The technical colleges we sell to want a robotic welding training cell: a six-axis welding robot, a table to weld on, fume extraction and a door, in one unit that works the day it arrives. They run it themselves, with new students every term, and repairs come out of their own budget. Plan on 150 cells a year, built for about $65,000 each.

It arrives by forklift, with forks 150 mm wide and 50 thick at 610 centres, so keep it under 2,000 kg. With the door shut it may take up 2.1 m of width, 2.6 m of depth and 2.7 m of height. The open door may stand no more than 900 mm into the aisle and must leave 1.2 m clear for loading. Students will shove it, so allow 300 N. The robot and the arc both have to get their stop signal before the door has opened 20 mm, and nobody outside may see the bare arc, though the instructor must be able to watch. The table should be at least 1.3 by 1.0 m, 800 to 1,050 mm high, and take 500 kg wherever they put it. The robot has to carry 12 kg, reach 1.3 m from its own centre line to the wrist, and hold 26 N m in wrist roll and bend and 11 N m at the tool flange. Its leads mustn't snag on fixtures. Colleges have 460 V three-phase and 250 mm spiral extraction duct.

We're a steel fabricator with a small machine shop. There's no money for press tools or moulds. Our machining centre travels 700 mm, and anything longer queues for the gantry mill.

## Design

**Design decisions**

1. **Three loads size the cell.** The 500 kg is 4,900 N, and someone will set it on the middle of one beam. The 12 kg at full reach sizes the shoulder. A 300 N shove is what the door's rollers and end stops have to take. The room limits settle most of the layout.

2. **The cabinets go under the table.** With its door to the front, a 610 mm controller beside a 1,300 mm table and two 100 mm posts needs 2,110 mm, over the width limit. With the table top at 916 mm, controller and welding source both fit below, the taller with 50 mm to spare. They stand on folded rails and come out at the front. Two 200 x 100 tubes through the base are both its backbone and the fork pockets.

3. **The arm gets its own column.** Hung from the roof, it would shake 2.1 m posts with every stop. Bolted to the table, it would move as the table sags. So a 300 mm square, 8 mm wall column stands on the fork tubes behind the table plate, and the arm's base rises through a 5 mm rear apron. The column's top is ground flat after welding, and two dowels locate the arm.

4. **The table is a plate on a tube grid.** The plate is 1,473 x 1,200 x 12 mm, oiled and not painted, because it carries the welding current. The worst spot is the middle of the front rail, a 50 x 50 x 6 tube spanning 1,550 mm. 4,900 x 1,550 / 4 = 1.9 kN m, or about 180 MPa at its screw hole even with free ends, against 235 MPa yield.

5. **The torch cable runs inside the arm.** Outside, it would whip round the wrist and catch on fixtures. It passes a 54 mm bore in the roll spindle and a 50 mm way through wrist and flange. The price is a more complex wrist, and a cable that limits bend to 140° and flange to 270° each way.

6. **Drives.** The three large axes have bought cycloidal reducers with their own main bearings. The wrist has spur gears and bought hypoid and bevel sets, which leave the middle open. Each motor has a brake.

| Axis | Needed, N m | Rated, N m | Motor x ratio, before losses |
|---|---|---|---|
| Waist | acceleration only | 265 | 4 x 110 = 440 |
| Shoulder | about 600 | 600 | 8 x 100 = 800 |
| Elbow | 112 for the payload, plus the arm's own weight | 245 | 4 x 100 = 400 |
| Roll | 26 | 54 | 1.2 x 50 = 60 |
| Bend | 26 | 44 | 1.2 x 49 = 59 |
| Flange | 11 | 32 | 1.2 x 39 = 47 |

   The payload's centre may lie 0.22 m ahead of the bend axis, where it uses up that axis's 26 N m. It then takes 12 x 9.81 x 1.59 = 187 N m at the shoulder and, on a lever of 0.95 m, 112 N m at the elbow. The rest is the arm's own weight, an estimate still to be tested. At the 1,500 N m peak, each of the twelve M6 screws between reducer and upper arm, on a 147 mm circle, carries 1,500 / 0.0735 / 12 = 1.7 kN. Friction holds that only if they are high-strength screws, fully tightened. The parts list must still call for class 12.9.

7. **The roll gear takes up its own play.** Play here shows directly in the seam. The large gear is split, and four springs turn one half onto the pinion's other flank: 4 x 22 N/mm x 5 mm x 0.066 m = 29 N m. The tool's 26 N m and the two wrist motors beside the axis, 2 x 1.9 x 9.81 x 0.076 = 3 N m, use all of that, so a little play may return at full load. Nothing needs setting by hand, which suits a college.

8. **Iron below, aluminium above.** Each kilogram at the elbow costs the shoulder 9.81 x 0.64 = 6.3 N m, and the shoulder has none to spare. Base and turret are cast iron; the links from upper arm to wrist body are A356. At 150 a year and this price, die-casting tools don't pay, so all are sand-cast. The upper arm is 783 mm long, beyond the machining centre. Splitting it would put a joint in the main load path, so it goes to the gantry mill, where both reducer seats are cut in one set-up.

9. **The door folds.** One leaf across the 1,550 mm between posts would swing about 1.5 m into the aisle, and a slider has nowhere to go in 2.1 m. Two leaves stand out 747 mm. Each is a 1.5 mm skin screwed on a tube frame. Rollers run in channels that open downward, so spatter can't lie in them. Pushed on past fully open, the door would put about 13 kN on these rollers, so two arms on the right front post meet the hinged leaf's rails 280 mm out from its hinges. The leaf swings 2 mm past its place there as the door folds flat, so the arms' bolts are set 3 mm off it.

10. **Arc light stays in, fume goes up.** The skins meet on a frame tube, and jambs lap both door edges from behind. Side curtains hang inside the walls and overlap them by 214 mm, so air can pass, and arc light can get out there only upward, over the 2.1 m walls. The instructor watches through 3 mm arc-filter polycarbonate. A baffle under the duct draws fume from front and rear.

11. **The fold switch acts first.** The fold moves before the door's edge does. One coded switch there is off by 15 mm, and two more watch the edge. A safety relay passes the signal to the controller's stop unit, which also shuts down the source.

12. **The arm's leads share one road.** Ten leads rise through a 45 mm bore on the waist axis, which takes the turning as twist. Split clamps hold the outside run, so finished leads can be laid in. The 107 mm² welding lead carries 450 A at 4.2 A/mm².

**Making**
- Frame: S235 tube sawn, plate laser-cut, welded in a jig, powder-coated.
- Enclosure: mostly 1.5 mm sheet, laser-cut and folded on the brake.
- Castings: 1.5° draft, 2.5 mm stock on machined faces.
- Spindle, flange and trunnion: turned from C45, with seal lands hardened and ground.
- Gears: hobbed and case-hardened.
- Forearm cover and cable clamps: printed in PA12, as there is no money for moulds.
- Bought: controller, source, wire drive, torch, motors, reducers, hypoid and bevel sets, bearings, seals, switches.

**Assembly and service**
1. Weld and coat the base, posts, table frame and column.
2. Build the arm upward from its base. Build the wrist on the bench, where its shims are picked.
3. Bolt the arm to the column, draw in the leads and close the clamps.
4. Fit the spool stand, then set source and controller on their studs from the front.
5. Lay apron and table plate; add struts, hood, walls and door. Set the bolts of the door's rests 3 mm off the open leaf.
6. Set the axes' zeros and the controller's safety zone and speed limit, test every stop, weld a sample.

For repairs, the door's leading leaf unscrews at the fold and the other then lifts off its hinges, panes come off with six nuts, shoulder buffers unscrew, and the three large reducers have grease nipples.

**Check against the brief**
- Width, depth, height: met; 1,905, 2,575 over the door's rests, and 2,428 mm over the duct collar, of 2,100, 2,600 and 2,700.
- Mass: met; budgeted at 1,450 kg. The pieces may add up to about 1,620 kg, still inside the limit of 2,000.
- Forks: met; pockets 190 x 90 mm inside, at 612 centres, for 150 x 50 forks at 610.
- Door: met; 747 mm into the aisle (limit 900), about 1,320 mm clear (least 1,200).
- 300 N shove: met along the tracks, where 300 x 9 mm on one roller's 8 mm stud gives 54 MPa. At the tip of the open door, pushed on past fully open, the rollers alone would miss it: they stand only 17 mm beside the hinge axis, and 300 x 740 / 17 puts about 13 kN on them. The rests act first: the rollers' 0.5 mm of play in their track lets the leaf swing on by 8 mm at the rests, whose bolts stop it after 3. Even one rest alone then carries 300 x 740 / 280 = 793 N, and its arm, 50 x 15 mm and 350 mm long, sees 793 x 350 / 6,250 = 44 MPa, so this is met by the sum. To be tested with 300 N at the door's tip, and square on the shut door, whose fold has a catch only at its foot. Shoved at its top, the cell stands: 300 x 2.43 = 0.7 kN m against 14,200 x 0.9 = 12.8 kN m.
- Stop signal within 20 mm: met by the switch's rating, 15 mm, if the door moves slowly. For a fast pull it isn't shown: the delays of switch, relay and stop unit must be added up.
- No bare arc visible: to be tested. The panes' shade must be chosen for 450 A, yet let the instructor watch.
- Table size and height: met; 1,473 x 1,200 mm at 916 mm, against 1,300 x 1,000 at 800 to 1,050.
- 500 kg anywhere: met for strength, at 180 of 235 MPa. Sag at the front rail is up to 6 mm with free ends, less with welded ones; to be tested.
- 12 kg payload: to be tested at shoulder and elbow. The shoulder sits at its continuous rating at full reach with the load straight ahead, a pose for which the shut cell has no room. Before release the arm's weight must be summed from its pieces; past 600 N m, it needs a larger reducer.
- Reach: met; 75 + 640 + 727 = 1,442 mm against 1,300.
- Wrist torques: met; see the table.
- Leads that don't snag: to be tested. The torch cable runs inside the arm but for about 180 mm behind the wrist body, and the other leads loop outside.
- 460 V and 250 mm duct: met; controller and source take 460 V, and the collar is 249 mm across.
- Fume extraction: not shown; the airflow the hood needs must be worked out, then tested with smoke.
- Repairs: mostly standard bearings and seals serve this; intervals to be tested.
- Works on arrival: to be tested after transport, once supply, gas and duct are joined.
- No press tools or moulds: open; the seven sand castings need patterns and core boxes, to be quoted and agreed.
- $65,000: not costed; quotes must be added up before release. Sand castings, folded sheet, printed covers and the bought controller serve it.

**Weak spots I accept, but for the waist's missing stop and the door's rests**
- The table's front corners are 1,530 mm from the waist axis, beyond the wrist's reach. They are for clamps, not seams.
- The waist has seats for a hard stop but none fitted; its limit is in software. This one can't stay: before any cell ships, the stop must be fitted, and sized with its seats for the arm at full speed. The payload alone then brings 12 x 1.66² x 4.54² / 2 = 340 J. Stopped within 10 mm at the seats, that is 34 kN, too much for their M10 threads, so base and turret need stronger seats, still to be worked out. The model still lacks this stop.
- No waist stop keeps the arm off the door straight ahead, so the controller is bought with a safety-rated zone and speed limit, set to stop the arm short of the door and the 1.5 mm walls. They may cost extra, and the stopping distance is to be tested with 12 kg at the set speed.
- The door's rests stand 300 mm out even when it is shut, the lower one at hip height. Their corners are rounded, but that doesn't settle it: the lower one needs padding or a fold-away arm, which the model lacks.
- The wrist body is carried from one side only.
- The rear apron sinks an estimated 1 to 2 mm under a person's 1,000 N.
- The roof's bearers narrow the baffle's inlets to about the duct's own area.

design.py (build123d, millimetres) builds the pieces and their assembly, and ends with product, the parts list, where each made piece names the folder of its shop programs. Its other words: bodies: what moves as one, the first standing still; joins: how the copies of a body hold; joints: a tree, each at 0 in the pose drawn; stops: copies that meet at the end of a range; loops: pins that close a linkage; couples: gears, screws, belts and cables; cables: drawn only; order: each copy with the way it comes from, and how far; show: about six seconds of the product at work; along: threaded on before the wire is fixed; carries: the load of its use; yearly: how many are made in a year; spec: the ratings, loads, sizes and flows of such a product; drives: what moves each axis; tools: tool points with their payload; tolerances: datums, sizes and fits that matter, by piece. Part 1 of 6:

FILE: design.py
"""Robotic arc-welding training cell: welded base and table, fume hood, bifold door, and a hollow-wrist six-axis arm."""

import functools
import math
from bisect import bisect
from itertools import accumulate

from build123d import *


# ======================================================================== sketches and features

ADD, CUT, KEEP = Mode.ADD, Mode.SUBTRACT, Mode.INTERSECT
WAYS = {"+X": (1, 0, 0), "-X": (-1, 0, 0), "+Y": (0, 1, 0), "-Y": (0, -1, 0), "+Z": (0, 0, 1), "-Z": (0, 0, -1)}
PITCH = {3: 0.5, 4: 0.7, 5: 0.8, 6: 1, 8: 1.25, 10: 1.5, 16: 2, 20: 2.5, 25: 1.5}  # M25 to EN 60423, for cable glands
CLEAR = {3: 3.4, 4: 4.5, 5: 5.5, 6: 6.6, 8: 9, 10: 11, 16: 17.5}
CENTRE = [(0, 0)]
DRAFT = math.tan(math.radians(1.5))
STOCK = 2.5  # on machined faces of castings
LEAD_IN = 0.5
EDGE_BREAK = 0.3  # on the cut edges of large sheets
BACKLASH = 0.04  # of the module, off each gear's teeth
PRESS, TIGHT, BOND = 0.02, 0.08, -0.03  # interference of keyed hubs and of large seats, both ground; play for retaining compound
GASKET, SQUEEZED = 1, 0.8
SHIM = 0.5  # DIN 988; drawn at its middle size, and picked at assembly to set preload and mesh
FEATURES = []  # stock and machining features, in the order in which they are modelled


def polar(radius, angle, centre=(0, 0)):
    return (centre[0] + radius * math.cos(math.radians(angle)), centre[1] + radius * math.sin(math.radians(angle)))


def ring(circle, count, start=0, centre=(0, 0)):
    return [polar(circle / 2, start + 360 * k / count, centre) for k in range(count)]


def grid(us, vs):
    return [(u, v) for u in us for v in vs]


def both(size, centre=0):
    return (centre - size, centre + size)


def outline(*corners):
    """A face through corners (u, v) or (u, v, radius)."""
    if sum(a[0] * b[1] - a[1] * b[0] for a, b in zip(corners, corners[1:] + corners[:1])) < 0:
        corners = corners[::-1]
    with BuildSketch() as sketch:
        Polygon(*[c[:2] for c in corners], align=None)
        for corner in corners:
            if len(corner) > 2 and corner[2]:
                fillet(sketch.vertices().sort_by_distance((*corner[:2], 0))[0], corner[2])
    return sketch.sketch.face()


def rect(u0, u1, v0, v1, r=0):
    return outline((u0, v0, r), (u1, v0, r), (u1, v1, r), (u0, v1, r))


def disc(d, at=(0, 0)):
    return Face(Wire.make_circle(d / 2, Plane((*at, 0))))


def arch(radius, centre, floor, lean=1.5):
    """A round top on flanks that lean in from the floor."""
    a, b = polar(radius, lean, centre), polar(radius, 180 - lean, centre)
    spread = (a[1] - floor) * math.tan(math.radians(lean))
    with BuildSketch() as sketch:
        with BuildLine():
            ThreePointArc(a, polar(radius, 90, centre), b)
            Polyline(b, (b[0] - spread, floor), (a[0] + spread, floor), a)
        make_face()
    return sketch.sketch.face()


def folded(t, *points):
    """The section of a sheet that lies left of the line through points; inner bend radius t."""
    ways = [(Vector(b) - Vector(a)).normalized() for a, b in zip(points, points[1:])]
    near, far = [], []
    for point, before, after in zip(points, ways[:1] + ways, ways + ways[-1:]):
        left = Vector(-before.Y - after.Y, before.X + after.X) / (1 + before.dot(after))
        turn = round(before.cross(after).Z, 6)
        near.append((*point, turn and (2 * t if turn > 0 else t)))
        far.append((point[0] + t * left.X, point[1] + t * left.Y, turn and (t if turn > 0 else 2 * t)))
    return outline(*near, *far[::-1])


def station(axis, at):
    """The plane across an axis; its u and v are the other two axes, in the order x, y, z."""
    return {"X": Plane.YZ.offset(at), "Y": Plane.XZ.offset(-at), "Z": Plane.XY.offset(at)}[axis]


def prism(axis, sketches, start, end, mode=ADD):
    sketches = sketches if isinstance(sketches, list) else [sketches]
    add([Solid.extrude(station(axis, start) * s, Vector(WAYS["+" + axis]) * (end - start)) for s in sketches], mode=mode)


def block(x0, x1, y0, y1, z0, z1, mode=ADD):
    prism("Z", rect(x0, x1, y0, y1), z0, z1, mode)


def rod(axis, points, d, start, end, mode=ADD):
    prism(axis, [disc(d, p) for p in points], start, end, mode)


def blend(axis, sections, mode=ADD):
    """A ruled loft through (station, sketch) pairs."""
    add(Solid.make_loft([(station(axis, at) * sketch).outer_wire() for at, sketch in sections], ruled=True), mode=mode)


def pad(axis, u, v, r, start, parting, end, mode=ADD):
    """A cast block over the spans u and v, with draft both ways from the parting."""
    sections = [(at, abs(at - parting) * DRAFT) for at in sorted({start, parting, end})]
    blend(axis, [(at, rect(u[0] + s, u[1] - s, v[0] + s, v[1] - s, r)) for at, s in sections], mode)


def boss(axis, points, d, root, top, lean=3, mode=ADD):
    """Cast cones, d across at the top."""
    height, way = abs(top - root), Vector(WAYS["+" + axis]) * (top - root)
    wide = d / 2 + height * math.tan(math.radians(lean))
    add([Solid.make_cone(wide, d / 2, height, Plane(station(axis, root).from_local_coords(p), z_dir=way)) for p in points], mode=mode)


def spun(*corners, on=Plane.XY, mode=ADD):
    """Revolves corners (radius, z) or (radius, z, chamfer) about the plane's normal, and gives the profile."""
    profile = []
    for before, corner, after in zip(corners[-1:] + corners, corners, corners[1:] + corners[:1]):
        for other in (before, after) if len(corner) > 2 else ():
            step = corner[2] / math.dist(corner[:2], other[:2])
            profile.append(tuple(c + (o - c) * step for c, o in zip(corner[:2], other)))
        profile += [corner] if len(corner) == 2 else []
    add(on * Solid.revolve(Plane.XZ * outline(*profile), 360, Axis.Z), mode=mode)
    return profile


def turned(*corners):
    FEATURES.append(dict(kind="profile", points=spun(*corners)))


def sleeve(outer, inner, start, end, mode=ADD):
    spun((inner / 2, start), (outer / 2, start), (outer / 2, end), (inner / 2, end), mode=mode)


def tube(w, h, wall, length, mitre=0):
    """Hollow section along z; with a mitre its +x side is the longer."""
    FEATURES.append(dict(kind="section", w=w, h=h, wall=wall, r=2 * wall, length=length, mitre=mitre))
    over = w * bool(mitre)
    prism("Z", rect(*both(w / 2), *both(h / 2), 2 * wall) - rect(*both(w / 2 - wall), *both(h / 2 - wall), wall), -over, length + over)
    if mitre:
        rise = w * math.tan(math.radians(mitre))
        prism("Y", outline((-w, rise), (w, -rise), (w, length + rise), (-w, length - rise)), -h, h, KEEP)


def machine(kind, way, level, points, tool, **sizes):
    """Cuts the tool's shape at points of the face that looks toward way, and notes the feature."""
    k = "XYZ".index(way[1])
    mouths = [(*p[:k], level, *p[k:]) for p in points]
    FEATURES.append(dict(kind=kind, way=way, mouths=mouths, **sizes))
    add([Plane(m, x_dir=WAYS["+Y" if k == 0 else "+X"], z_dir=WAYS[way]) * tool for m in mouths], clean=False, mode=CUT)


def plug(d, depth, above=0, mouth=0, slope=1):
    lip = [(d / 2, -mouth * slope), (d / 2 + mouth, 0)] if mouth else []
    top = [(d / 2 + mouth, above)] if above or not mouth else []
    return Solid.revolve(Plane.XZ * outline((0, -depth), (d / 2, -depth), *lip, *top, (0, above)), 360, Axis.Z)


def pocket(way, level, points, size, depth, above=0, r=10):
    """A milled recess, round or (along u, along v), from above the level to depth under it."""
    round_ = not isinstance(size, tuple)
    tool = plug(size, depth, above) if round_ else Solid.extrude(Plane.XY.offset(-depth) * rect(*both(size[0] / 2), *both(size[1] / 2), r), (0, 0, depth + above))
    machine("pocket", way, level, points, tool, size=size, depth=depth, above=above, r=r, fit=False)


def face(way, level, points, size, stock=STOCK + 0.5, r=10):
    pocket(way, level, points, size, 0, stock, r)


def seat(way, level, points, d, depth):
    """An H7 bore with a lead-in."""
    machine("pocket", way, level, points, plug(d, depth, mouth=LEAD_IN), size=d, depth=depth, above=0, r=0, fit=True)


def drill(way, level, points, d, depth, above=0):
    machine("drill", way, level, points, plug(d, depth, above), d=d, depth=depth, above=above)


def tap(way, level, points, d, depth):
    machine("tap", way, level, points, plug(d, depth), d=d, depth=depth, pitch=PITCH[d])


def tap_through(way, level, points, d, wall):
    tap(way, level, points, d, wall + 4 * PITCH[d])


def ream(way, level, points, d, depth):
    machine("ream", way, level, points, plug(d, depth), d=d, depth=depth)


def countersink(way, level, points, thread, depth):
    head = 2.24 * thread
    machine("drill", way, level, points, plug(CLEAR[thread], depth, mouth=(head - CLEAR[thread]) / 2), d=CLEAR[thread], depth=depth, above=0, sink=head)


def break_edges(sheet, *ways):
    """Chamfers a sheet's outline and openings on the sides that look toward ways, and notes its blank."""
    sides = {way: sheet.faces().filter_by(lambda f: f.is_planar and f.normal_at().dot(Vector(WAYS[way])) > 0.99).sort_by(SortBy.AREA)[-1] for way in ways}
    bends = sheet.faces().filter_by(GeomType.CYLINDER).edges().filter_by(GeomType.LINE)
    rims = {way: [e for wire in side.wires() if wire.length > 100 for e in wire.edges() if e not in bends] for way, side in sides.items()}
    FEATURES.append(dict(kind="edges", blank=sheet, sides=sides, rims=rims))
    chamfer([e for rim in rims.values() for e in rim], EDGE_BREAK)


def key_size(shaft):
    """DIN 6885: width, and the reach of key and hub keyway from the axis."""
    w, rise = (3, 1.2) if shaft <= 10 else (4, 1.5) if shaft <= 12 else (5, 2) if shaft <= 17 else (6, 2.5)
    return w, shaft / 2 + rise, shaft / 2 + rise + 0.2


def key(shaft, start, end):
    w, top, _ = key_size(shaft)
    block(0, top, *both(w / 2 - 0.01), start, end)


KEY_LONG = 8


def keyseat(shaft, z):
    w, top, _ = key_size(shaft)
    pocket("+X", shaft / 2, [(0, z)], (w, KEY_LONG), shaft / 2 + w - top, r=w / 2 - 0.01)


def keyway(shaft, start, end):
    w, _, top = key_size(shaft)
    FEATURES.append(dict(kind="keyway", w=w, to=top, start=start, end=end))
    block(0, top, *both(w / 2), start, end, CUT)


def tip_radius(module, count, shift=0):
    return module * (count / 2 + 1 + shift)


def splines(play, start, end, mode=ADD):
    """The shaft of DIN 5480 12 x 0.8 x 13, larger all round by play; straight flanks."""
    flank = [(5.12 + play, -9 - 10 * play), (5.92 + play, -4 - 10 * play)]
    tooth = flank + [(r, -angle) for r, angle in flank[::-1]]
    prism("Z", outline(*[polar(r, 360 * k / 13 + angle) for k in range(13) for r, angle in tooth]), start, end, mode)


def teeth(module, count, shift, start, end, backlash=BACKLASH):
    """Cuts involute teeth of 20 degrees in the blank, one of them on +x."""
    FEATURES.append(dict(kind="teeth", module=module, count=count, shift=shift, start=start, end=end, backlash=backlash))
    pressure, tip = math.radians(20), tip_radius(module, count, shift)
    base, root = module * count / 2 * math.cos(pressure), tip - 2.25 * module

    def half(radius):
        roll = math.acos(min(base / radius, 1))
        thick = (math.pi / 2 + 2 * shift * math.tan(pressure) - backlash) / count
        return math.degrees(thick + math.tan(pressure) - pressure - math.tan(roll) + roll)

    low, step = max(base, root + 0.35 * module), 360 / count
    middle, foot = (low + tip) / 2, min(half(low) + math.degrees(0.25 * module / root), 0.46 * step)
    flank, edges = [(root, foot), (low, half(low)), (middle, half(middle)), (tip - 0.01, half(tip))], []
    for k in range(count):
        up, down = [polar(r, k * step - a) for r, a in flank], [polar(r, k * step + a) for r, a in flank[::-1]]
        edges += [Edge.make_line(*up[:2]), Edge.make_three_point_arc(*up[1:]), Edge.make_line(up[3], down[0]), Edge.make_three_point_arc(*down[:3]),
                  Edge.make_line(*down[2:]), Edge.make_line(down[3], polar(root, (k + 1) * step - foot))]
    prism("Z", Face(Wire.make_circle(tip + 5), [Wire(edges)]), start, end, CUT)


def section(x, y0, y1, z0, z1, n, mid, slope):
    y, half, edges = (y0 + y1) / 2, (y1 - y0) / 2, []
    for high, power in zip((z1 - mid, z0 - mid), n):
        lean = min(slope * abs(high), 0.6 * half)
        turns = [k * math.pi / 400 for k in range(401)]
        rise = [abs(math.sin(t)) ** (2 / power) if 0 < k < 400 else 0 for k, t in enumerate(turns)]
        fine = [Vector(x, y + (half - lean * r) * math.copysign(abs(math.cos(t)) ** (2 / power), math.cos(t)), mid + high * r) for t, r in zip(turns, rise)]
        run = [0, *accumulate((b - a).length for a, b in zip(fine, fine[1:]))]
        places = [(bisect(run, s := run[-1] * k / 12) - 1, s) for k in range(1, 12)]
        points = [fine[0], *(fine[i] + (fine[i + 1] - fine[i]) * ((s - run[i]) / (run[i + 1] - run[i])) for i, s in places), fine[-1]]
        ways = [Vector(0, -lean, way * high).normalized() * (run[-1] / 12) for way in (1, -1)]
        edges.append(Edge.make_spline(points, ways, parameters=list(range(13)), scale=False))
    return Wire(edges)


def dome(row, depth):
    """Rows that close an end over depth."""
    x, y0, y1, z0, z1, mid = row
    y = (y0 + y1) / 2
    return [(x + depth * (1 - math.sqrt(1 - f * f)), y + (y0 - y) * f, y + (y1 - y) * f, mid + (z0 - mid) * f, mid + (z1 - mid) * f, mid)
            for f in (0.12, 0.2, 0.3, 0.4, 0.5, 0.6, 0.7, 0.8, 0.87, 0.93, 0.97, 0.99, 1)]


def even(rows):
    """Rows at even steps, on curves that pass through the given ones and never overshoot them."""
    steps = [math.hypot(b[0] - a[0], max(abs(v - u) for u, v in zip(a[1:5], b[1:5]))) for a, b in zip(rows, rows[1:])]
    rates = [[(v - u) / h for u, v in zip(a, b)] for a, b, h in zip(rows, rows[1:], steps)]
    slopes = [rates[0], *([2 * p * q / (p + q) if p * q > 0 else 0 for p, q in zip(a, b)] for a, b in zip(rates, rates[1:])), rates[-1]]
    out, count = [], min(max(round(sum(steps) / 15), 20), 40)
    for i in range(count):
        s, k = i * sum(steps) / (count - 1), 0
        while k < len(steps) - 1 and s > steps[k]:
            s, k = s - steps[k], k + 1
        t, h = s / steps[k], steps[k]
        out.append([(1 + 2 * t) * (1 - t) ** 2 * a + t * (1 - t) ** 2 * h * p + t * t * (3 - 2 * t) * b + t * t * (t - 1) * h * q
                    for a, b, p, q in zip(rows[k], rows[k + 1], slopes[k], slopes[k + 1])])
    return out


def body(rows, n, mid, wall=0.0, domes=(0, 0)):
    """A smooth cast solid along X through rows (x, y0, y1, z0, z1), parted at z = mid; with a wall, the room inside it."""
    near = lambda rows: [(rows[max(k - 1, 0)], rows[min(k + 1, len(rows) - 1)]) for k in range(len(rows))]
    rows = [(r[0], *(r[i] + wall * math.hypot(1, (b[i] - a[i]) / (b[0] - a[0])) * (1 if i % 2 else -1) for i in range(1, 5)), mid) for r, (a, b) in zip(rows, near(rows))]
    for way, depth in zip((1, -1), domes):
        if depth:
            first, *rest = rows[::way]
            rows = (dome((first[0] + way * wall, *first[1:]), way * (depth - wall)) + rest)[::way]
    rows = even(rows)
    steep = [min(math.hypot(1, max(abs(b[1] - a[1]), abs(b[2] - a[2])) / (b[0] - a[0])), 4) for a, b in near(rows)]
    return Solid.make_loft([section(*r[:5], n, mid, DRAFT * s) for r, s in zip(rows, steep)])


# ======================================================================== standard parts

HEAD = {3: 5.5, 4: 7, 5: 8.5, 6: 10, 8: 13, 10: 16, 16: 24}
ALLEN = {3: 2.5, 4: 3, 5: 4, 6: 5, 8: 6, 10: 8, 16: 14}
SPANNER = {4: 7, 6: 10, 8: 13, 10: 16, 20: 30}


def hexagon(flats, at=(0, 0)):
    return outline(*ring(flats / math.cos(math.pi / 6), 6, 0, at))


def shank(d, length):
    return (0, -length), (d / 2, -length, min(0.12 * d, 0.6)), (d / 2, 0)


@functools.cache
def make_screw(d, length):
    """ISO 4762."""
    with BuildPart() as part:
        spun(*shank(d, length), (HEAD[d] / 2, 0), (HEAD[d] / 2, d, d / 10), (0, d))
        prism("Z", hexagon(ALLEN[d]), 0.45 * d, d, CUT)
    return part.part


@functools.cache
def make_button(d, length):
    """ISO 7380."""
    r, high = {4: 3.8, 5: 4.75, 6: 5.25, 8: 7}[d], 0.55 * d
    with BuildPart() as part:
        spun(*shank(d, length), (r, 0), (r, 0.15 * high), (0.9 * r, 0.4 * high), (0.42 * r, high), (0, high))
        prism("Z", hexagon(0.6 * d), 0.4 * high, high, CUT)
    return part.part


@functools.cache
def make_sunk_screw(d, length):
    """ISO 10642."""
    with BuildPart() as part:
        spun(*shank(d, length)[:2], (d / 2, -0.62 * d), (1.12 * d, 0), (0, 0))
        prism("Z", hexagon(0.6 * d), -0.44 * d, 0, CUT)
    return part.part


@functools.cache
def make_set_screw(d, length):
    """ISO 4026."""
    with BuildPart() as part:
        spun(*shank(d, length), (0, 0))
        prism("Z", hexagon(d / 2), -0.6 * d, 0, CUT)
    return part.part


@functools.cache
def make_bolt(d, length):
    """ISO 4017."""
    with BuildPart() as part:
        prism("Z", hexagon(SPANNER[d]), 0, {8: 5.3, 10: 6.4, 20: 12.5}[d])
        spun(*shank(d, length), (0, 0))
    return part.part


@functools.cache
def make_nut(d):
    """ISO 4032."""
    with BuildPart() as part:
        prism("Z", hexagon(SPANNER[d]) - disc(d), 0, {4: 3.2, 6: 5.2, 8: 6.8, 20: 18}[d])
    return part.part


@functools.cache
def make_lock_nut(d):
    """ISO 7040."""
    with BuildPart() as part:
        add(make_nut(d))
        sleeve(0.87 * SPANNER[d], d, 1, {6: 7, 8: 9.2}[d])
    return part.part


@functools.cache
def make_stud(d, length):
    """Self-clinching."""
    with BuildPart() as part:
        spun((0, 0), (d / 2, 0), (d / 2, length, min(0.12 * d, 0.6)), (0, length))
    return part.part


@functools.cache
def make_grommet(w, h, r, plate):
    """Lines a hole of w by h; it lies on the face z = 0, and its lip catches under the plate."""
    rim = lambda by: rect(*both(w / 2 + by), *both(h / 2 + by), r + by) if 2 * r < w else disc(w + 2 * by)
    with BuildPart() as part:
        prism("Z", rim(0.3) - rim(-2.5), -plate, 0)
        prism("Z", rim(1) - rim(-2.5), -plate - 2, -plate)
        prism("Z", rim(3) - rim(-2.5), 0, 2)
    return part.part


def make_lug(bolt, cable, thick):
    """Right-angle crimp lug."""
    reach = 1.3 * bolt + cable
    with BuildPart() as part:
        prism("Z", rect(-1.3 * bolt, reach, *both(1.3 * bolt), 1) - disc(CLEAR[bolt]), 0, thick)
        rod("Z", [(reach, 0)], cable + 2, 0, 2 * cable)
    return part.part


@functools.cache
def make_tapping_screw(d=4.8, length=13):
    with BuildPart() as part:
        spun((0, -length), (0.5, -length), (d / 2, 0.8 * d - length), (d / 2, 0), (4.55, 0), (4.55, 2.3), (3, 4), (0, 4))
    return part.part


@functools.cache
def make_pin(d, length):
    with BuildPart() as part:
        spun((0, 0), (d / 2, 0, d / 10), (d / 2, length, d / 10), (0, length))
    return part.part


@functools.cache
def make_key(shaft):
    """DIN 6885 A, where it lies in its shaft."""
    w, top, _ = key_size(shaft)
    with BuildPart() as part:
        prism("X", rect(*both(w / 2), *both(KEY_LONG / 2), w / 2 - 0.01), top - w, top)
    return part.part


@functools.cache
def make_ring(bore, outside, width):
    """A bearing ring, or a plain sleeve."""
    with BuildPart() as part:
        sleeve(outside, bore, 0, width)
    return part.part


def make_inner_ring(bore, outside, width):
    return make_ring(bore, bore + 0.32 * (outside - bore), width)


@functools.cache
def make_outer_ring(bore, outside, width):
    """With its balls and shields, which stand back from the faces."""
    near, land = bore / 2 + 0.16 * (outside - bore) + 0.03, outside / 2 - 0.16 * (outside - bore)
    with BuildPart() as part:
        spun((near, 0.3), (land, 0.3), (land, 0), (outside / 2, 0), (outside / 2, width), (land, width), (land, width - 0.3), (near, width - 0.3))
    return part.part


@functools.cache
def make_lip_seal(bore, outside, width):
    """DIN 3760 form AS: the dust lip at z = 0, the sprung lip toward the grease."""
    r, R = bore / 2, outside / 2
    with BuildPart() as part:
        spun((r, 0), (R, 0), (R, width), (R - 1.5, width), (R - 1.5, 1.5), (r + 2.3, 1.5), (r + 2.3, width - 1), (r, width - 1), (r, width - 3), (r + 1, 1.5), (r, 0.5))
    return part.part


@functools.cache
def make_grease_nipple():
    """DIN 71412 A, M6."""
    with BuildPart() as part:
        prism("Z", hexagon(7), 0, 3)
        spun(*shank(6, 5.5), (3, 3), (2.2, 5), (3.25, 7), (3.25, 8), (2, 10), (0, 10))
        rod("Z", CENTRE, 2, -5.5, 10, CUT)
    return part.part


@functools.cache
def make_o_ring(bore, cord):
    with BuildPart() as part:
        Torus((bore + cord) / 2, cord / 2)
    return part.part


# ======================================================================== the arm: axes

SHOULDER_UP, SHOULDER_OUT = 450, 75
UPPER_ARM, ELBOW_UP, FOREARM, FLANGE_OUT = 640, 195, 700, 75  # a reach of 1441 to the wrist's centre
PASSAGE = 54  # for the torch cable, through the roll spindle
SHOULDER = (-SHOULDER_OUT, SHOULDER_UP)  # y, z on the turret

# ------------------------------------------------------------------------ servomotors, with brake and encoder; shaft toward +z

MOTORS = {  # by frame; pilots and bolt circles to IEC 72
    130: dict(length=164, cap=33, flange=12, pilot=110, circle=145, bolt=8, shaft=19, out=35),
    90: dict(length=150, cap=26, flange=10, pilot=80, circle=100, bolt=6, shaft=14, out=30),
    60: dict(length=110, cap=22, flange=7, pilot=50, circle=70, bolt=5, shaft=9, out=25),
}
PILOT_HIGH = 3


def motor_bolts(frame, centre=(0, 0)):
    return ring(MOTORS[frame]["circle"], 4, 45, centre)


def octagon(flats):
    return outline(*ring(flats / math.cos(math.pi / 8), 8, 22.5))


def brake_length(frame):
    return round(0.25 * MOTORS[frame]["length"])


def motor_sockets(frame):
    """Where the power and brake lead and the encoder lead plug in."""
    m = MOTORS[frame]
    if frame == 60:
        return (0, -24, -m["length"] - 12), (0, 0, -m["length"] - m["cap"] - 6)
    return (0, -frame / 2 - 20, 26 - m["length"]), (0, -0.33 * frame - 12, -m["length"] - m["cap"] / 2 - 2)


@functools.cache
def make_stator(frame):
    m = MOTORS[frame]
    back = brake_length(frame) - m["length"]
    with BuildPart() as part:
        prism("Z", rect(*both(frame / 2), *both(frame / 2)) & disc(1.26 * frame + 6), -m["flange"], 0)
        prism("Z", octagon(frame - 1), back, -m["flange"])
        spun((0, 0), (m["pilot"] / 2 - 0.02, 0), (m["pilot"] / 2 - 0.02, PILOT_HIGH, LEAD_IN), (0, PILOT_HIGH))
        rod("Z", motor_bolts(frame), CLEAR[m["bolt"]], -m["flange"], 0, CUT)
        rod("Z", CENTRE, 0.5 * frame + 1, back + 12, -16, CUT)  # air gap
        rod("Z", CENTRE, m["shaft"] + 3.06, back, PILOT_HIGH, CUT)  # its two ball bearings
    return part.part


@functools.cache
def make_rotor(frame):
    m = MOTORS[frame]
    with BuildPart() as part:
        rod("Z", CENTRE, m["shaft"] + 3, -m["length"] - 8, 0)
        rod("Z", CENTRE, 0.5 * frame, brake_length(frame) - m["length"] + 12.1, -16.1)  # magnets
        spun((0, 0), (m["shaft"] / 2, 0), (m["shaft"] / 2, m["out"], LEAD_IN), (0, m["out"]))
        key(m["shaft"], m["out"] - m["shaft"] - 1, m["out"] - 1)
    return part.part


@functools.cache
def make_brake(frame):
    m, (_, y, z) = MOTORS[frame], motor_sockets(frame)[0]
    with BuildPart() as part:
        prism("Z", octagon(frame - 1), -m["length"], brake_length(frame) - m["length"])
        rod("Z", CENTRE, m["shaft"] + 3.2, -m["length"], 0, CUT)
        if frame == 60:
            block(-8, 8, y - 4, y + 4, z, -m["length"])  # keyed power socket
        else:
            rod("Y", [(0, z)], 0.17 * frame + 8, y, 1 - frame / 2)
    return part.part


@functools.cache
def make_encoder(frame):
    m, (_, y, z) = MOTORS[frame], motor_sockets(frame)[1]
    back = -m["length"]
    with BuildPart() as part:
        prism("Z", octagon(0.6 * frame if frame == 60 else 0.8 * frame), back - 6, back)
        blend("Z", [(back - m["cap"], octagon(0.56 * frame)), (back - 6, octagon(0.58 * frame))])
        rod("Z", CENTRE, m["shaft"] + 3.2, back - 9, back, CUT)
        if frame == 60:
            rod("Z", CENTRE, 12, z, back - m["cap"])  # keyed encoder socket
        else:
            rod("Y", [(0, z)], 14, y, -0.25 * frame)
    return part.part


# ------------------------------------------------------------------------ cycloidal reducers; the carrier's seat at z = 0

REDUCERS = {  # case: (diameter, up to z); race: outside diameter of the main bearings; hub: where the input's coupling begins; ways: circle of the grease ways; o_ring: of the carrier's face
    "waist": dict(carrier=116, length=60, race=128, case=[(146, 29), (181, 49), (136, 61)], circle=88, bolts=6, bolt=10, flange=158, screw=8, ratio=36.57, ways=94, o_ring=(104, 2)),
    "shoulder": dict(carrier=104, length=65, race=116, case=[(135, 37), (160, 50), (124, 71)], circle=76, bolts=12, bolt=10, flange=147, screw=6, ratio=101, motor=130, hub=-15, ways=46, o_ring=(93, 2)),
    "elbow": dict(carrier=78, length=58, race=88, case=[(120, 35), (96, 63)], circle=60, bolts=12, bolt=8, flange=107, screw=5, ratio=101, motor=90, hub=-96, ways=40, o_ring=(72, 1.5)),
}
CASE_FROM, CARRIER_PILOT, GREASE_WAY, NIPPLE_BOSS = 5, 3, 5, 8
O_RING_SQUEEZE, O_RING_GROOVE = 0.25, 1.35  # of the cord
SPIGOT_O_RING, SPIGOT_O_RING_Z = (133, 2), 54  # only the waist's case is open at its spigot
WAIST_FLANGE_BOLTS = [polar(REDUCERS["waist"]["flange"] / 2, a) for a in (0, 30, 150, 240, 270, 300, 330)]  # clear of cheek and motor
WAIST_SLEEVE, WAIST_GEAR_SEAT, CABLE_TUBE, TUBE_BORE = 64, 60, 50, 45
CASE_GRIP = 7


def carrier_bolts(joint, centre=(0, 0)):
    return ring(REDUCERS[joint]["circle"], REDUCERS[joint]["bolts"], 0, centre)


def case_bolts(joint, centre=(0, 0)):
    return ring(REDUCERS[joint]["flange"], 12, 15, centre)


def spigot(joint):
    """Diameter, root and tip of the case's spigot."""
    case = REDUCERS[joint]["case"]
    return case[-1][0], case[-2][1], case[-1][1]


def carrier_ways(joint):
    """Grease runs through them from one end of the reducer to the other, and out to discs and main bearings."""
    return ring(REDUCERS[joint]["ways"], 6, 30)


def carrier_o_ring(joint):
    """Where it lies in its groove, outside the carrier's screws."""
    return Pos(0, 0, REDUCERS[joint]["o_ring"][1] * (0.5 - O_RING_SQUEEZE))


def nipple_seat(joint):
    return spigot(joint)[2] + NIPPLE_BOSS


def main_bearing(joint):
    return REDUCERS[joint]["carrier"] + 0.04, REDUCERS[joint]["race"], 10


def main_seal(joint):
    """Its lip is drawn free, smaller than the carrier."""
    return REDUCERS[joint]["carrier"] - 1.4, REDUCERS[joint]["race"], 7


def main_bearing_stations(joint):
    return CASE_FROM + 8, REDUCERS[joint]["length"] - 11


def make_reducer_case(joint):
    r, (d, root, tip), (near, far) = REDUCERS[joint], spigot(joint), main_bearing_stations(joint)
    with BuildPart() as part:
        for (wide, end), start in zip(r["case"][:-1], (CASE_FROM, r["case"][0][1])):
            rod("Z", CENTRE, wide, start, end)
        spun((0, root), (d / 2 - 0.05, root), (d / 2 - 0.05, tip, 1), (0, tip))
        rod("Z", CENTRE, r["carrier"] + 1, 0, r["length"] + 1, CUT)  # pin ring
        rod("Z", CENTRE, r["race"], 0, near + 10, CUT)
        rod("Z", CENTRE, r["race"], far, r["length"] + 1, CUT)
        if joint == "waist":
            sleeve(d, SPIGOT_O_RING[0], *both(O_RING_GROOVE * SPIGOT_O_RING[1] / 2, SPIGOT_O_RING_Z), CUT)
            rod("Z", WAIST_FLANGE_BOLTS, r["screw"], r["case"][0][1], root, CUT)
        else:
            rod("Z", CENTRE, 16, tip, nipple_seat(joint))  # grease inlet
            rod("Z", CENTRE, 6, r["length"], nipple_seat(joint), CUT)
            rod("Z", case_bolts(joint), CLEAR[r["screw"]], root - CASE_GRIP, root, CUT)
            rod("Z", case_bolts(joint), HEAD[r["screw"]] + 0.8, 0, root - CASE_GRIP, CUT)
    return part.part


def make_reducer_carrier(joint):
    """With its cranks and two cycloid discs."""
    r = REDUCERS[joint]
    (bore, cord), discs = r["o_ring"], (sum(main_bearing_stations(joint)) + main_bearing(joint)[2]) / 2
    with BuildPart() as part:
        spun((0, 0), (r["carrier"] / 2, 0, LEAD_IN), (r["carrier"] / 2, r["length"]), (0, r["length"]))
        sleeve(*both(O_RING_GROOVE * cord, bore + cord)[::-1], 0, (1 - O_RING_SQUEEZE) * cord, CUT)
        rod("Z", carrier_ways(joint), GREASE_WAY, 0, r["length"], CUT)
        add([Solid.make_cylinder(GREASE_WAY / 2 - 0.5, r["carrier"] / 2, Plane((*p, discs), z_dir=(*p, 0))) for p in carrier_ways(joint)], mode=CUT)
        if joint == "waist":
            rod("Z", CENTRE, CABLE_TUBE + 2, 0, r["length"], CUT)
            rod("Z", CENTRE, WAIST_SLEEVE + 0.06, 25.9, r["length"], CUT)
            rod("Z", CENTRE, WAIST_SLEEVE + 8.06, 25.9, 36.1, CUT)
            rod("Z", carrier_bolts(joint), CLEAR[r["bolt"]], 0, r["length"], CUT)
            rod("Z", carrier_bolts(joint), HEAD[r["bolt"]] + 1.5, r["length"] - 11, r["length"], CUT)
        else:
            rod("Z", CENTRE, 32.06, 0, 20.1, CUT)
            rod("Z", CENTRE, 18.06, 0, r["length"], CUT)
            rod("Z", carrier_bolts(joint), r["bolt"], 0, 2.4 * r["bolt"], CUT)
    return part.part


def make_reducer_input(joint):
    r = REDUCERS[joint]
    with BuildPart() as part:
        if joint == "waist":
            sleeve(WAIST_SLEEVE, CABLE_TUBE + 2, 26, 65)
            sleeve(WAIST_SLEEVE + 8, CABLE_TUBE + 2, 26, 36)  # centre gear
            spun((0, 65), (WAIST_GEAR_SEAT / 2, 65), (WAIST_GEAR_SEAT / 2, 78, LEAD_IN), (0, 78))
            key(WAIST_GEAR_SEAT, 65, 77)  # a small one: the shaft is hollow, and carries 18 N m at the peak
            rod("Z", CENTRE, CABLE_TUBE + 2, 65, 78, CUT)
        else:
            m = MOTORS[r["motor"]]
            rod("Z", CENTRE, 32, r["hub"], 20)
            rod("Z", CENTRE, 18, 20, r["length"] - 0.5)
            rod("Z", CENTRE, m["shaft"] + 0.02, r["hub"], r["hub"] + m["out"] - 8, CUT)
            keyway(m["shaft"], r["hub"], r["hub"] + m["out"] - 8)
    return part.part


# ------------------------------------------------------------------------ base; z = 0 on the pedestal

FOOT, FOOT_HIGH, FOOT_CIRCLE = 343, 22, 146
FOOT_BOLTS = grid(both(FOOT_CIRCLE), both(FOOT_CIRCLE))
FOOT_DOWEL, FOOT_DOWELS = (10, 24), grid(both(157), [0])
WAIST_STOP = 122  # radius of the tapped seats, on base and turret, of the stop and its dog
BASE_TOP, WAIST_SEAT, BASE_WALL = 271, 244, 12
BASE_ROWS = [(FOOT_HIGH, 143, 75), (207, 137, 72), (243, 98, 90), (BASE_TOP + STOCK, 93, 88)]  # z, half width, corner
PANEL_Y, PANEL_Z, PANEL_SIZE, PANEL_THICK = 146, 100, (150, 130), 4  # connector panel
PANEL_SCREWS = grid(both(66), both(56, PANEL_Z))
WAIST_INLET = (112, 234)  # y, z of the nipple that feeds the waist's reducer from below


def rounded_square(half, r):
    return rect(*both(half), *both(half), r)


def base_cores():
    rows = [(-30, 128, 63), *[(z, half - BASE_WALL, r - BASE_WALL) for z, half, r in BASE_ROWS[:1]], (203, 125, 60), (222, 104, 72)]
    with BuildPart() as core:
        blend("Z", [(z, rounded_square(half, r)) for z, half, r in rows])
    with BuildPart() as window:  # it also forms the panel's seat
        pad("Z", both(81), (PANEL_Y - 10, 195), 4, FOOT_HIGH, FOOT_HIGH, PANEL_Z + PANEL_SIZE[1] / 2 + 2)
        block(-90, 90, 0, PANEL_Y, 0, 200, CUT)
        prism("Y", rect(*both(58), *both(55, PANEL_Z), 12), 120, PANEL_Y)
        add(core.part, mode=CUT)
    return [core.part, window.part]


@functools.cache
def corner_ribs():
    with BuildPart() as ribs:
        pad("Z", both(162), both(8), 3, 200, 200, 250)
        prism("Y", outline((-170, 200), (170, 200), (150, 224, 12), (95, 245), (-95, 245), (-150, 224, 12)), -10, 10, KEEP)
    return ribs.part


def base_skin():
    with BuildPart() as skin:
        pad("Z", both(FOOT / 2), both(FOOT / 2), 24, -STOCK, FOOT_HIGH, FOOT_HIGH)
        blend("Z", [(z, rounded_square(half, r)) for z, half, r in BASE_ROWS])
        pad("Z", both(117), both(26), 8, 205, 205, BASE_TOP + STOCK)  # lifting lugs
        for angle in (45, 135):  # corner ribs
            add(Rot(0, 0, angle) * corner_ribs())
        pad("Z", both(43), (-138, -70), 6, 190, 190, 246)  # pad for the waist's stop, which is still to be fitted, and needs a stronger seat
        pad("Z", both(13), (70, WAIST_INLET[0] + 3), 4, 200, 200, 246)
        pad("Z", both(88), (110, PANEL_Y + 6), 5, FOOT_HIGH, FOOT_HIGH, PANEL_Z + PANEL_SIZE[1] / 2 + 9)
        boss("Z", CENTRE, 146, BASE_TOP + 4, WAIST_SEAT + CARRIER_PILOT + STOCK, lean=2, mode=CUT)
    return skin.part


def make_base():
    waist = REDUCERS["waist"]
    with BuildPart() as part:
        add(base_skin())
        add(base_cores(), mode=CUT)
        face("-Z", 0, CENTRE, (FOOT + 20, FOOT + 20))
        ream("-Z", 0, FOOT_DOWELS, FOOT_DOWEL[0] + 0.03, FOOT_DOWEL[1] / 2 + 2)
        drill("+Z", FOOT_HIGH, FOOT_BOLTS, CLEAR[16], FOOT_HIGH + STOCK + 1)
        face("+Z", BASE_TOP, CENTRE, (250, 210))
        pocket("+Z", BASE_TOP, CENTRE, 152, BASE_TOP - WAIST_SEAT - CARRIER_PILOT)
        seat("+Z", WAIST_SEAT + CARRIER_PILOT, CENTRE, waist["carrier"] + 0.1, CARRIER_PILOT)
        pocket("+Z", WAIST_SEAT, CENTRE, TUBE_BORE, 25)
        seat("+Z", WAIST_SEAT, CENTRE, CABLE_TUBE, 14)
        tap_through("+Z", WAIST_SEAT, carrier_bolts("waist"), waist["bolt"], 22)
        tap_through("+Y", PANEL_Y, PANEL_SCREWS, 5, 21)
        face("+Z", WAIST_SEAT, [(0, -WAIST_STOP)], 26)
        tap("+Z", WAIST_SEAT, [(0, -WAIST_STOP)], 10, 18)
        y, z = WAIST_INLET
        drill("+Z", WAIST_SEAT, [(0, waist["ways"] / 2)], GREASE_WAY, WAIST_SEAT - z + 1)
        pocket("+Z", 246, [(0, y + 12)], (50, 24), 22, r=8)
        tap("+Y", y, [(0, z)], 6, 11)
        drill("+Y", y, [(0, z)], 4.8, y - waist["ways"] / 2)
    return part.part


TUBE_FOOT, TUBE_LONG = WAIST_SEAT - 14, 114
BASE_SOCKETS, PLUGS_HIGH = [(0, -34), (-40, 28)], (100, 58)  # power, encoders
POWER_SCREWS, POWER_CUT_OUT = grid(both(51.5), both(16)), (82, 35)  # size 16 B housing
BATTERY_AT, BATTERY_BOX, BATTERY_FLANGE, BATTERY_SCREWS = (28, 28), 58, 4.5, grid(both(34), [0])


def make_cable_tube():
    """Every lead of the arm and of the torch passes the waist in it; hardened and ground under the seal."""
    r, bore = (CABLE_TUBE + TIGHT) / 2, TUBE_BORE / 2
    with BuildPart() as part:
        turned((bore, 0, LEAD_IN), (r, 0, LEAD_IN), (r, TUBE_LONG, 1), (bore, TUBE_LONG, 1))
    return part.part


def make_tube_grommet():
    """Keeps the leads off the tube's rim."""
    r, bore = CABLE_TUBE / 2, TUBE_BORE / 2
    with BuildPart() as part:
        spun((bore, 0), (r - 0.5, 0), (r - 0.5, -4.5), (r + 3, -4.5), (r + 3, 2.5, 1), (bore, 2.5, 2))
    return part.part


def make_connector_panel():
    with BuildPart() as part:
        prism("Z", rect(*both(PANEL_SIZE[0] / 2), *both(PANEL_SIZE[1] / 2), 6), 0, PANEL_THICK)
        rod("Z", [(x, z - PANEL_Z) for x, z in PANEL_SCREWS], CLEAR[5], 0, PANEL_THICK, CUT)
        prism("Z", Pos(*BASE_SOCKETS[0]) * rect(*both(POWER_CUT_OUT[0] / 2), *both(POWER_CUT_OUT[1] / 2), 3), 0, PANEL_THICK, CUT)
        rod("Z", BASE_SOCKETS[1:], 25.4, 0, PANEL_THICK, CUT)
        rod("Z", [BATTERY_AT], 10, 0, PANEL_THICK, CUT)
        tap_through("+Z", PANEL_THICK, shifted(BATTERY_SCREWS, BATTERY_AT) + shifted(POWER_SCREWS, BASE_SOCKETS[0]), 4, PANEL_THICK)
    return part.part


def make_power_socket():
    """Keyed rectangular bulkhead housing, size 16 B, with its plug latched on."""
    with BuildPart() as part:
        prism("Z", rect(-56.5, 56.5, -21.5, 21.5, 3) - [disc(CLEAR[4], p) for p in POWER_SCREWS], 0, 4)
        prism("Z", rect(-46.5, 46.5, -21.5, 21.5, 4), 4, PLUGS_HIGH[0] - 24)
        prism("Y", [rect(x - 4, x + 4, 14, 44, 2) for x in both(49)], -10, 10)  # latches
        rod("Z", CENTRE, 36, PLUGS_HIGH[0] - 24, PLUGS_HIGH[0])  # gland
        prism("Z", rect(-38, 38, -16, 16, 2), -PANEL_THICK, 0)  # insert
    return part.part


def make_base_socket():
    """Keyed round bulkhead connector of the encoders, with its plug on."""
    with BuildPart() as part:
        spun((0, -22), (12.5, -22), (12.5, 0), (17, 0), (17, 26), (14, 28), (14, 50), (10, PLUGS_HIGH[1]), (0, PLUGS_HIGH[1]))
        block(-2, 2, 16, 18.5, 3, 24)
    return part.part


@functools.cache
def make_socket_nut():
    with BuildPart() as part:
        prism("Z", hexagon(30) - disc(25), 0, 5)
    return part.part


def make_battery_box():  # four cells keep the encoders' counts
    with BuildPart() as part:
        prism("Z", rect(*both(BATTERY_BOX / 2 + 10), *both(8), 4), 0, BATTERY_FLANGE)
        prism("Z", rounded_square(BATTERY_BOX / 2, 6), 0, 62)  # IEC R14, two by two
        rod("Z", BATTERY_SCREWS, CLEAR[4], 0, BATTERY_FLANGE, CUT)
    return part.part


# ------------------------------------------------------------------------ turret, in the base's coordinates

TURRET_FOOT, TURRET_PARTING, TURRET_FLOOR, TURRET_DISC = WAIST_SEAT + spigot("waist")[1], 325, 338, 88
CHEEK, CHEEK_RADIUS = (-84, -58), 92
WAIST_GEARS = dict(module=1.5, wheel=81, pinion=27)
WAIST_MOTOR = (0, WAIST_GEARS["module"] * (WAIST_GEARS["wheel"] + WAIST_GEARS["pinion"]) / 2)
WAIST_GEAR_Z, WAIST_GEAR_WIDE, WAIST_ROOF = 309, 13, 326
WAIST_SEAL = (CABLE_TUBE, 65, 8)
STOP_FACE, TRAY_Z, TRAY_T = -116, 345, 4
TRAY_SCREWS = grid(both(15, -39), [333])
TRANSPORT_HOLE, CHEEK_TOP = (-48, 381), 546
STOP_PAD, STOP_PAD_TOP, BUFFER = (-99, 42), 378, (24, 20)  # the arm's lug meets the pad's two buffers 2 degrees past each limit
FRONT_BUFFER, REAR_BUFFER = (-104.5, 364.5), (-104.5, 26)  # x, z and x, y
BRACKET_FACE, BRACKET_T, BRACKET_SCREWS = -51, 4, grid((89, 109), [330])
TURRET_CLAMP = (138, 412)  # y, z
GREASE_WAYS = {  # M6 plugs: the face's way, its level, the places. The three reducers are filled by a nipple at their far end, and these let the old grease out
    "waist": [("+Z", TURRET_FLOOR, [(52, 15)])],
    "shoulder": [("+Y", 17.5, [(-67, 440)]), ("+Z", CHEEK_TOP, [(-67, -SHOULDER_OUT)])],
    "elbow": [("-Z", -62.2, [(-15, -ELBOW_UP)])],
    "roll": [("-Z", 88, [(60, 45), (-70, -20)])],
    "bend": [("+Y", 56, [(-88, 0)]), ("-Y", -56, [(-88, 0)])],
    "flange": [("+Y", 54.4, [(0, 30)]), ("-Y", -54.4, [(0, 30)])],
}


def grease_ways(room, wall):
    """Tapped through a thin wall; a thick one is drilled on behind the thread."""
    for way, level, points in GREASE_WAYS[room]:
        if wall > 20:
            tap(way, level, points, 6, 11)
            drill(way, level, points, 4, wall + 3)
        else:
            tap_through(way, level, points, 6, wall)


def turret_cores():
    with BuildPart() as motor_room:
        prism("X", arch(CHEEK_RADIUS - 5.5, SHOULDER, TURRET_FLOOR), -60, 45)
        prism("Y", outline((-50, TURRET_PARTING), (45, TURRET_PARTING), (39, 550), (-56, 550)), -200, 50, KEEP)
        prism("X", outline((-200, TURRET_PARTING), (-40, TURRET_PARTING), (-46, 550), (-200, 550)), -60, 50, KEEP)
    with BuildPart() as gear_room:
        boss("Z", CENTRE, 126, WAIST_ROOF - STOCK, TURRET_FOOT - 30, lean=1.5)
    return [motor_room.part, gear_room.part]


def transport_boss():
    """Its round top runs down to the parting."""
    with BuildPart() as rib:
        prism("Y", arch(11, TRANSPORT_HOLE, TURRET_PARTING), -180, -150)
        pad("Z", both(30, TRANSPORT_HOLE[0]), (-175, -160), 0, TURRET_PARTING, TURRET_PARTING, 400, KEEP)
    return rib.part


def turret_skin():
    low = TURRET_FOOT - STOCK
    with BuildPart() as skin:
        prism("X", arch(CHEEK_RADIUS, SHOULDER, TURRET_PARTING), -95, 30)
        prism("Y", outline((-92, TURRET_PARTING), (26, TURRET_PARTING), (-56, 535), (-57, 550), (-86, 550)), -200, 50, KEEP)  # cheek and shroud
        prism("Y", outline((-50.3, TURRET_FLOOR), (50, TURRET_FLOOR), (50, 550), (-56, 550)), -60, 50, CUT)
        prism("X", outline((-59, TURRET_FLOOR), (-64, 550), (-50, 550), (-50, TURRET_FLOOR)), -50, 50, CUT)
        spun((0, low), (TURRET_DISC - 1.5, low), (TURRET_DISC, TURRET_PARTING), (TURRET_DISC - 0.5, TURRET_FLOOR), (0, TURRET_FLOOR))
        apron = [(-70, -168), (22, -168), (74, -44), (-70, 10)]
        blend("Z", [(TURRET_PARTING, outline(*apron)), (TURRET_FLOOR, outline(*[(0.98 * x, 0.98 * y - 1) for x, y in apron]))])
        pad("Z", both(53), (32, 134), 16, low, TURRET_PARTING, TURRET_FLOOR + STOCK)  # seat of the waist motor
        pad("Z", (STOP_FACE - 3, -80), (STOP_PAD[0] - 3.5, STOP_PAD[1]), 5, TURRET_PARTING, TURRET_PARTING, STOP_PAD_TOP)
        pad("Z", (-98, -80), (-158, -136), 4, TURRET_PARTING, TURRET_PARTING, 392)  # lug for the shoulder's zero mark
        pad("Z", (-83, -59), (-90, -60), 5, 530, 530, CHEEK_TOP)
        add(transport_boss())
        boss("Z", [(60, -17)], 14, TURRET_FLOOR - 1, 349)  # zero mark
    return skin.part


def make_turret():
    waist, shoulder, motor = REDUCERS["waist"], REDUCERS["shoulder"], MOTORS[130]
    with BuildPart() as part:
        add(turret_skin())
        add(turret_cores(), mode=CUT)
        face("-Z", TURRET_FOOT, [(0, 23)], (196, 240))
        seat("-Z", TURRET_FOOT, CENTRE, spigot("waist")[0], WAIST_ROOF - TURRET_FOOT)
        pocket("-Z", WAIST_ROOF, CENTRE, CABLE_TUBE + 2, 14)
        seat("-Z", WAIST_ROOF, CENTRE, *WAIST_SEAL[1:])
        drill("-Z", TURRET_FOOT, WAIST_FLANGE_BOLTS, CLEAR[waist["screw"]], TURRET_FLOOR - TURRET_FOOT + 1)
        tap("-Z", TURRET_FOOT, [(0, WAIST_STOP)], 10, 18)
        face("+Z", TURRET_FLOOR, [(0, 84)], (110, 104), r=18)
        seat("+Z", TURRET_FLOOR, [WAIST_MOTOR], MOTORS[90]["pilot"], PILOT_HIGH + 1)
        pocket("+Z", TURRET_FLOOR - PILOT_HIGH - 1, [WAIST_MOTOR], 48, 28)
        tap("+Z", TURRET_FLOOR, motor_bolts(90, WAIST_MOTOR), 6, 16)
        face("-X", CHEEK[0], [SHOULDER], 140, stock=8)
        seat("-X", CHEEK[0], [SHOULDER], shoulder["carrier"] + 0.1, CARRIER_PILOT)
        pocket("-X", CHEEK[0] + CARRIER_PILOT, [SHOULDER], shoulder["ways"] + 7, 12)
        drill("-X", CHEEK[0] + CARRIER_PILOT, carrier_bolts("shoulder", SHOULDER), CLEAR[shoulder["bolt"]], 12)
        face("-X", STOP_FACE, [(sum(STOP_PAD) / 2, 351)], (160, 68), stock=4)
        tap("-X", STOP_FACE, TRAY_SCREWS, 6, 14)
        pocket("-X", STOP_FACE, [(STOP_PAD[0] - 15, 353)], (30, 80), BUFFER[0] - 0.3)
        tap("-Y", STOP_PAD[0], [FRONT_BUFFER], 6, 16)
        tap("+Z", STOP_PAD_TOP, [REAR_BUFFER], 6, 16)
        face("-X", BRACKET_FACE, [(108, 326)], (66, 44), stock=4)
        tap("-X", BRACKET_FACE, BRACKET_SCREWS, 6, 12)
        face("+X", CHEEK[1], [SHOULDER], 171, stock=9)
        seat("+X", CHEEK[1], [SHOULDER], motor["pilot"] + 0.06, PILOT_HIGH + 1)
        pocket("+X", CHEEK[1] - PILOT_HIGH - 1, [SHOULDER], 96, 10)
        tap("+X", CHEEK[1], motor_bolts(130, SHOULDER), motor["bolt"], 19)
        pocket("-Y", -170, [(-33, TURRET_PARTING)], 32, 22, above=7)  # notch for a sling; it also drains the motor's room
        face("-Y", -172, [TRANSPORT_HOLE], 26, stock=4)
        tap_through("-Y", -172, [TRANSPORT_HOLE], 6, 11)
        grease_ways("waist", TURRET_FLOOR - WAIST_ROOF + STOCK)
        grease_ways("shoulder", 48)
    return part.part


def make_waist_gear():
    """Slides on the reducer's keyed input, with retaining compound, once the carrier's screws under it are in."""
    r, tip = (WAIST_GEAR_SEAT - BOND) / 2, tip_radius(WAIST_GEARS["module"], WAIST_GEARS["wheel"])
    with BuildPart() as part:
        turned((r, 0, LEAD_IN), (tip, 0), (tip, WAIST_GEAR_WIDE), (r, WAIST_GEAR_WIDE, LEAD_IN))
        keyway(WAIST_GEAR_SEAT, 0, WAIST_GEAR_WIDE)
        teeth(WAIST_GEARS["module"], WAIST_GEARS["wheel"], 0, 0, WAIST_GEAR_WIDE)
    return part.part


def keyed_gear(module, count, shaft, fit, wide, hub=(0, 0)):
    """A spur gear that is pressed or bonded on a keyed shaft; hub: diameter and length beyond the teeth."""
    r, tip, end = (shaft - fit) / 2, tip_radius(module, count), wide + hub[1]
    step = [(hub[0] / 2, wide), (hub[0] / 2, end)] if hub[1] else []
    with BuildPart() as part:
        turned((r, 0, 0.3), (tip, 0), (tip, wide), *step, (r, end, 0.3))
        keyway(shaft, 0, end)
        teeth(module, count, 0, 0, wide)
    return part.part


def make_waist_pinion():
    return keyed_gear(WAIST_GEARS["module"], WAIST_GEARS["pinion"], MOTORS[90]["shaft"], BOND, WAIST_GEAR_WIDE + 2)


def make_cable_tray():
    with BuildPart() as part:
        prism("Y", folded(TRAY_T, (STOP_FACE, 320), (STOP_FACE, TRAY_Z + 4), (-270, TRAY_Z + 4)), -68, -10)
        drill("+X", STOP_FACE, TRAY_SCREWS, CLEAR[6], TRAY_T + 1)
        prism("Z", [rect(x, x + 6, -48, -30, 2) for x in (-255, -205)], TRAY_Z - TRAY_T, TRAY_Z + TRAY_T, CUT)  # for cable ties
    return part.part

def make_turret_bracket():
    """Carries the clamp from which all leads loop to the upper arm; its foot keeps the loops off the base."""
    x, (y, z), foot = BRACKET_FACE, TURRET_CLAMP, 315
    with BuildPart() as part:
        prism("Y", folded(BRACKET_T, (-200, foot), (x, foot), (x, z + 12)), 78, y + CLAMP_LONG / 2)
        block(-205, x - 26, 106, 200, foot - 1, foot + BRACKET_T + 1, CUT)
        drill("+X", x, BRACKET_SCREWS, CLEAR[6], BRACKET_T + 1)
        tap_through("+X", x, [(y + along, z + across) for across, along in CLAMP_BOLTS], 6, BRACKET_T)
    return part.part


@functools.cache
def make_buffer():
    """Renewed once the arm has run into it."""
    d, high = BUFFER
    with BuildPart() as part:
        spun(*shank(6, 12), (d / 2, 0), (d / 2, high, 2), (0, high))
    return part.part


# ------------------------------------------------------------------------ upper arm; x from shoulder to elbow, y rearward, z outward

ARM_ROWS = [(-76, -76, 76, 136, 212), (60, -62, 90, 135, 226), (130, -33, 112, 134, 234), (223, -8, 128, 137, 241), (321, 4, 133, 137, 241),
            (453, -3, 118, 129, 230), (518, -19, 100, 124, 220), (570, -38, 80, 124, 209), (698, -58, 58, 126, 187)]  # side view
ARM_FORM = dict(n=(2.6, 3.5), mid=158, domes=(76, 58))
ARM_WALL = 6.5
ELBOW_AXIS, ELBOW_SIDES = (UPPER_ARM, 0), (-72, 35)
CARRIER_SEAT = {"shoulder": -CHEEK[0] - CARRIER_PILOT, "elbow": -ELBOW_SIDES[0] - CARRIER_PILOT}
HUBS = {"shoulder": ((0, 0), 81), "elbow": (ELBOW_AXIS, 62)}  # centre, radius
CLAMP_SEATS = [(225, 85, 244), (505, 67, 231)]
CLAMP_LONG, CLAMP_SCREWS = 74, grid(both(22), [0])
ELBOW_PEG = (UPPER_ARM - 89, 7, 80)
STOP_LUG, STOP_LUG_Y, STOP_LUG_END = (102, 24), (0, 36), 100  # reach and thickness
GREASE_HOLE = 32  # over each reducer's nipple
ARM_PLATES = [(226, 70, 121), (485, 62, 121)]
ARM_PLATE_SCREWS = grid(both(28), [0])
TOP_BRACKET_Z, TOP_BRACKET_T, TOP_BRACKET_SCREWS = 188, 4, [(657, 32), (677, 18)]


def shifted(points, by):
    return [(u + by[0], v + by[1]) for u, v in points]


def hub_face(joint):
    return CARRIER_SEAT[joint] + spigot(joint)[1]


def stop_lug(wider=0, longer=0):
    reach, r = STOP_LUG[0], STOP_LUG[1] / 2 + wider
    return rect(*both(r, reach), STOP_LUG_Y[0] - r - longer, STOP_LUG_Y[1] + r + longer, r - 0.01)


def upper_arm_core():
    with BuildPart() as core:
        add(body(ARM_ROWS, wall=ARM_WALL, **ARM_FORM))
        for joint, (centre, radius) in HUBS.items():
            rod("Z", [centre], 2 * radius - 3, 100, 153, CUT)
            boss("Z", [centre], spigot(joint)[0] - 9, 156, hub_face(joint) - 25, lean=1.5)
        for x, y, z in ARM_PLATES:
            rod("Z", shifted(ARM_PLATE_SCREWS, (x, y)), 18, z, z + 20, CUT)
        prism("Z", stop_lug(8) + rect(60, STOP_LUG[0], STOP_LUG_Y[0] - 20, STOP_LUG_Y[1] + 20), 100, 150, CUT)  # a pad ties the lug to the hub,
        prism("Z", stop_lug(-8, 12), 100, 250, CUT)  # and a web to the outer wall
        boss("Z", [ELBOW_AXIS], GREASE_HOLE, 165, 215, lean=1.5)
        boss("Z", CENTRE, GREASE_HOLE, 165, 235, lean=1.5)
    return [core.part]
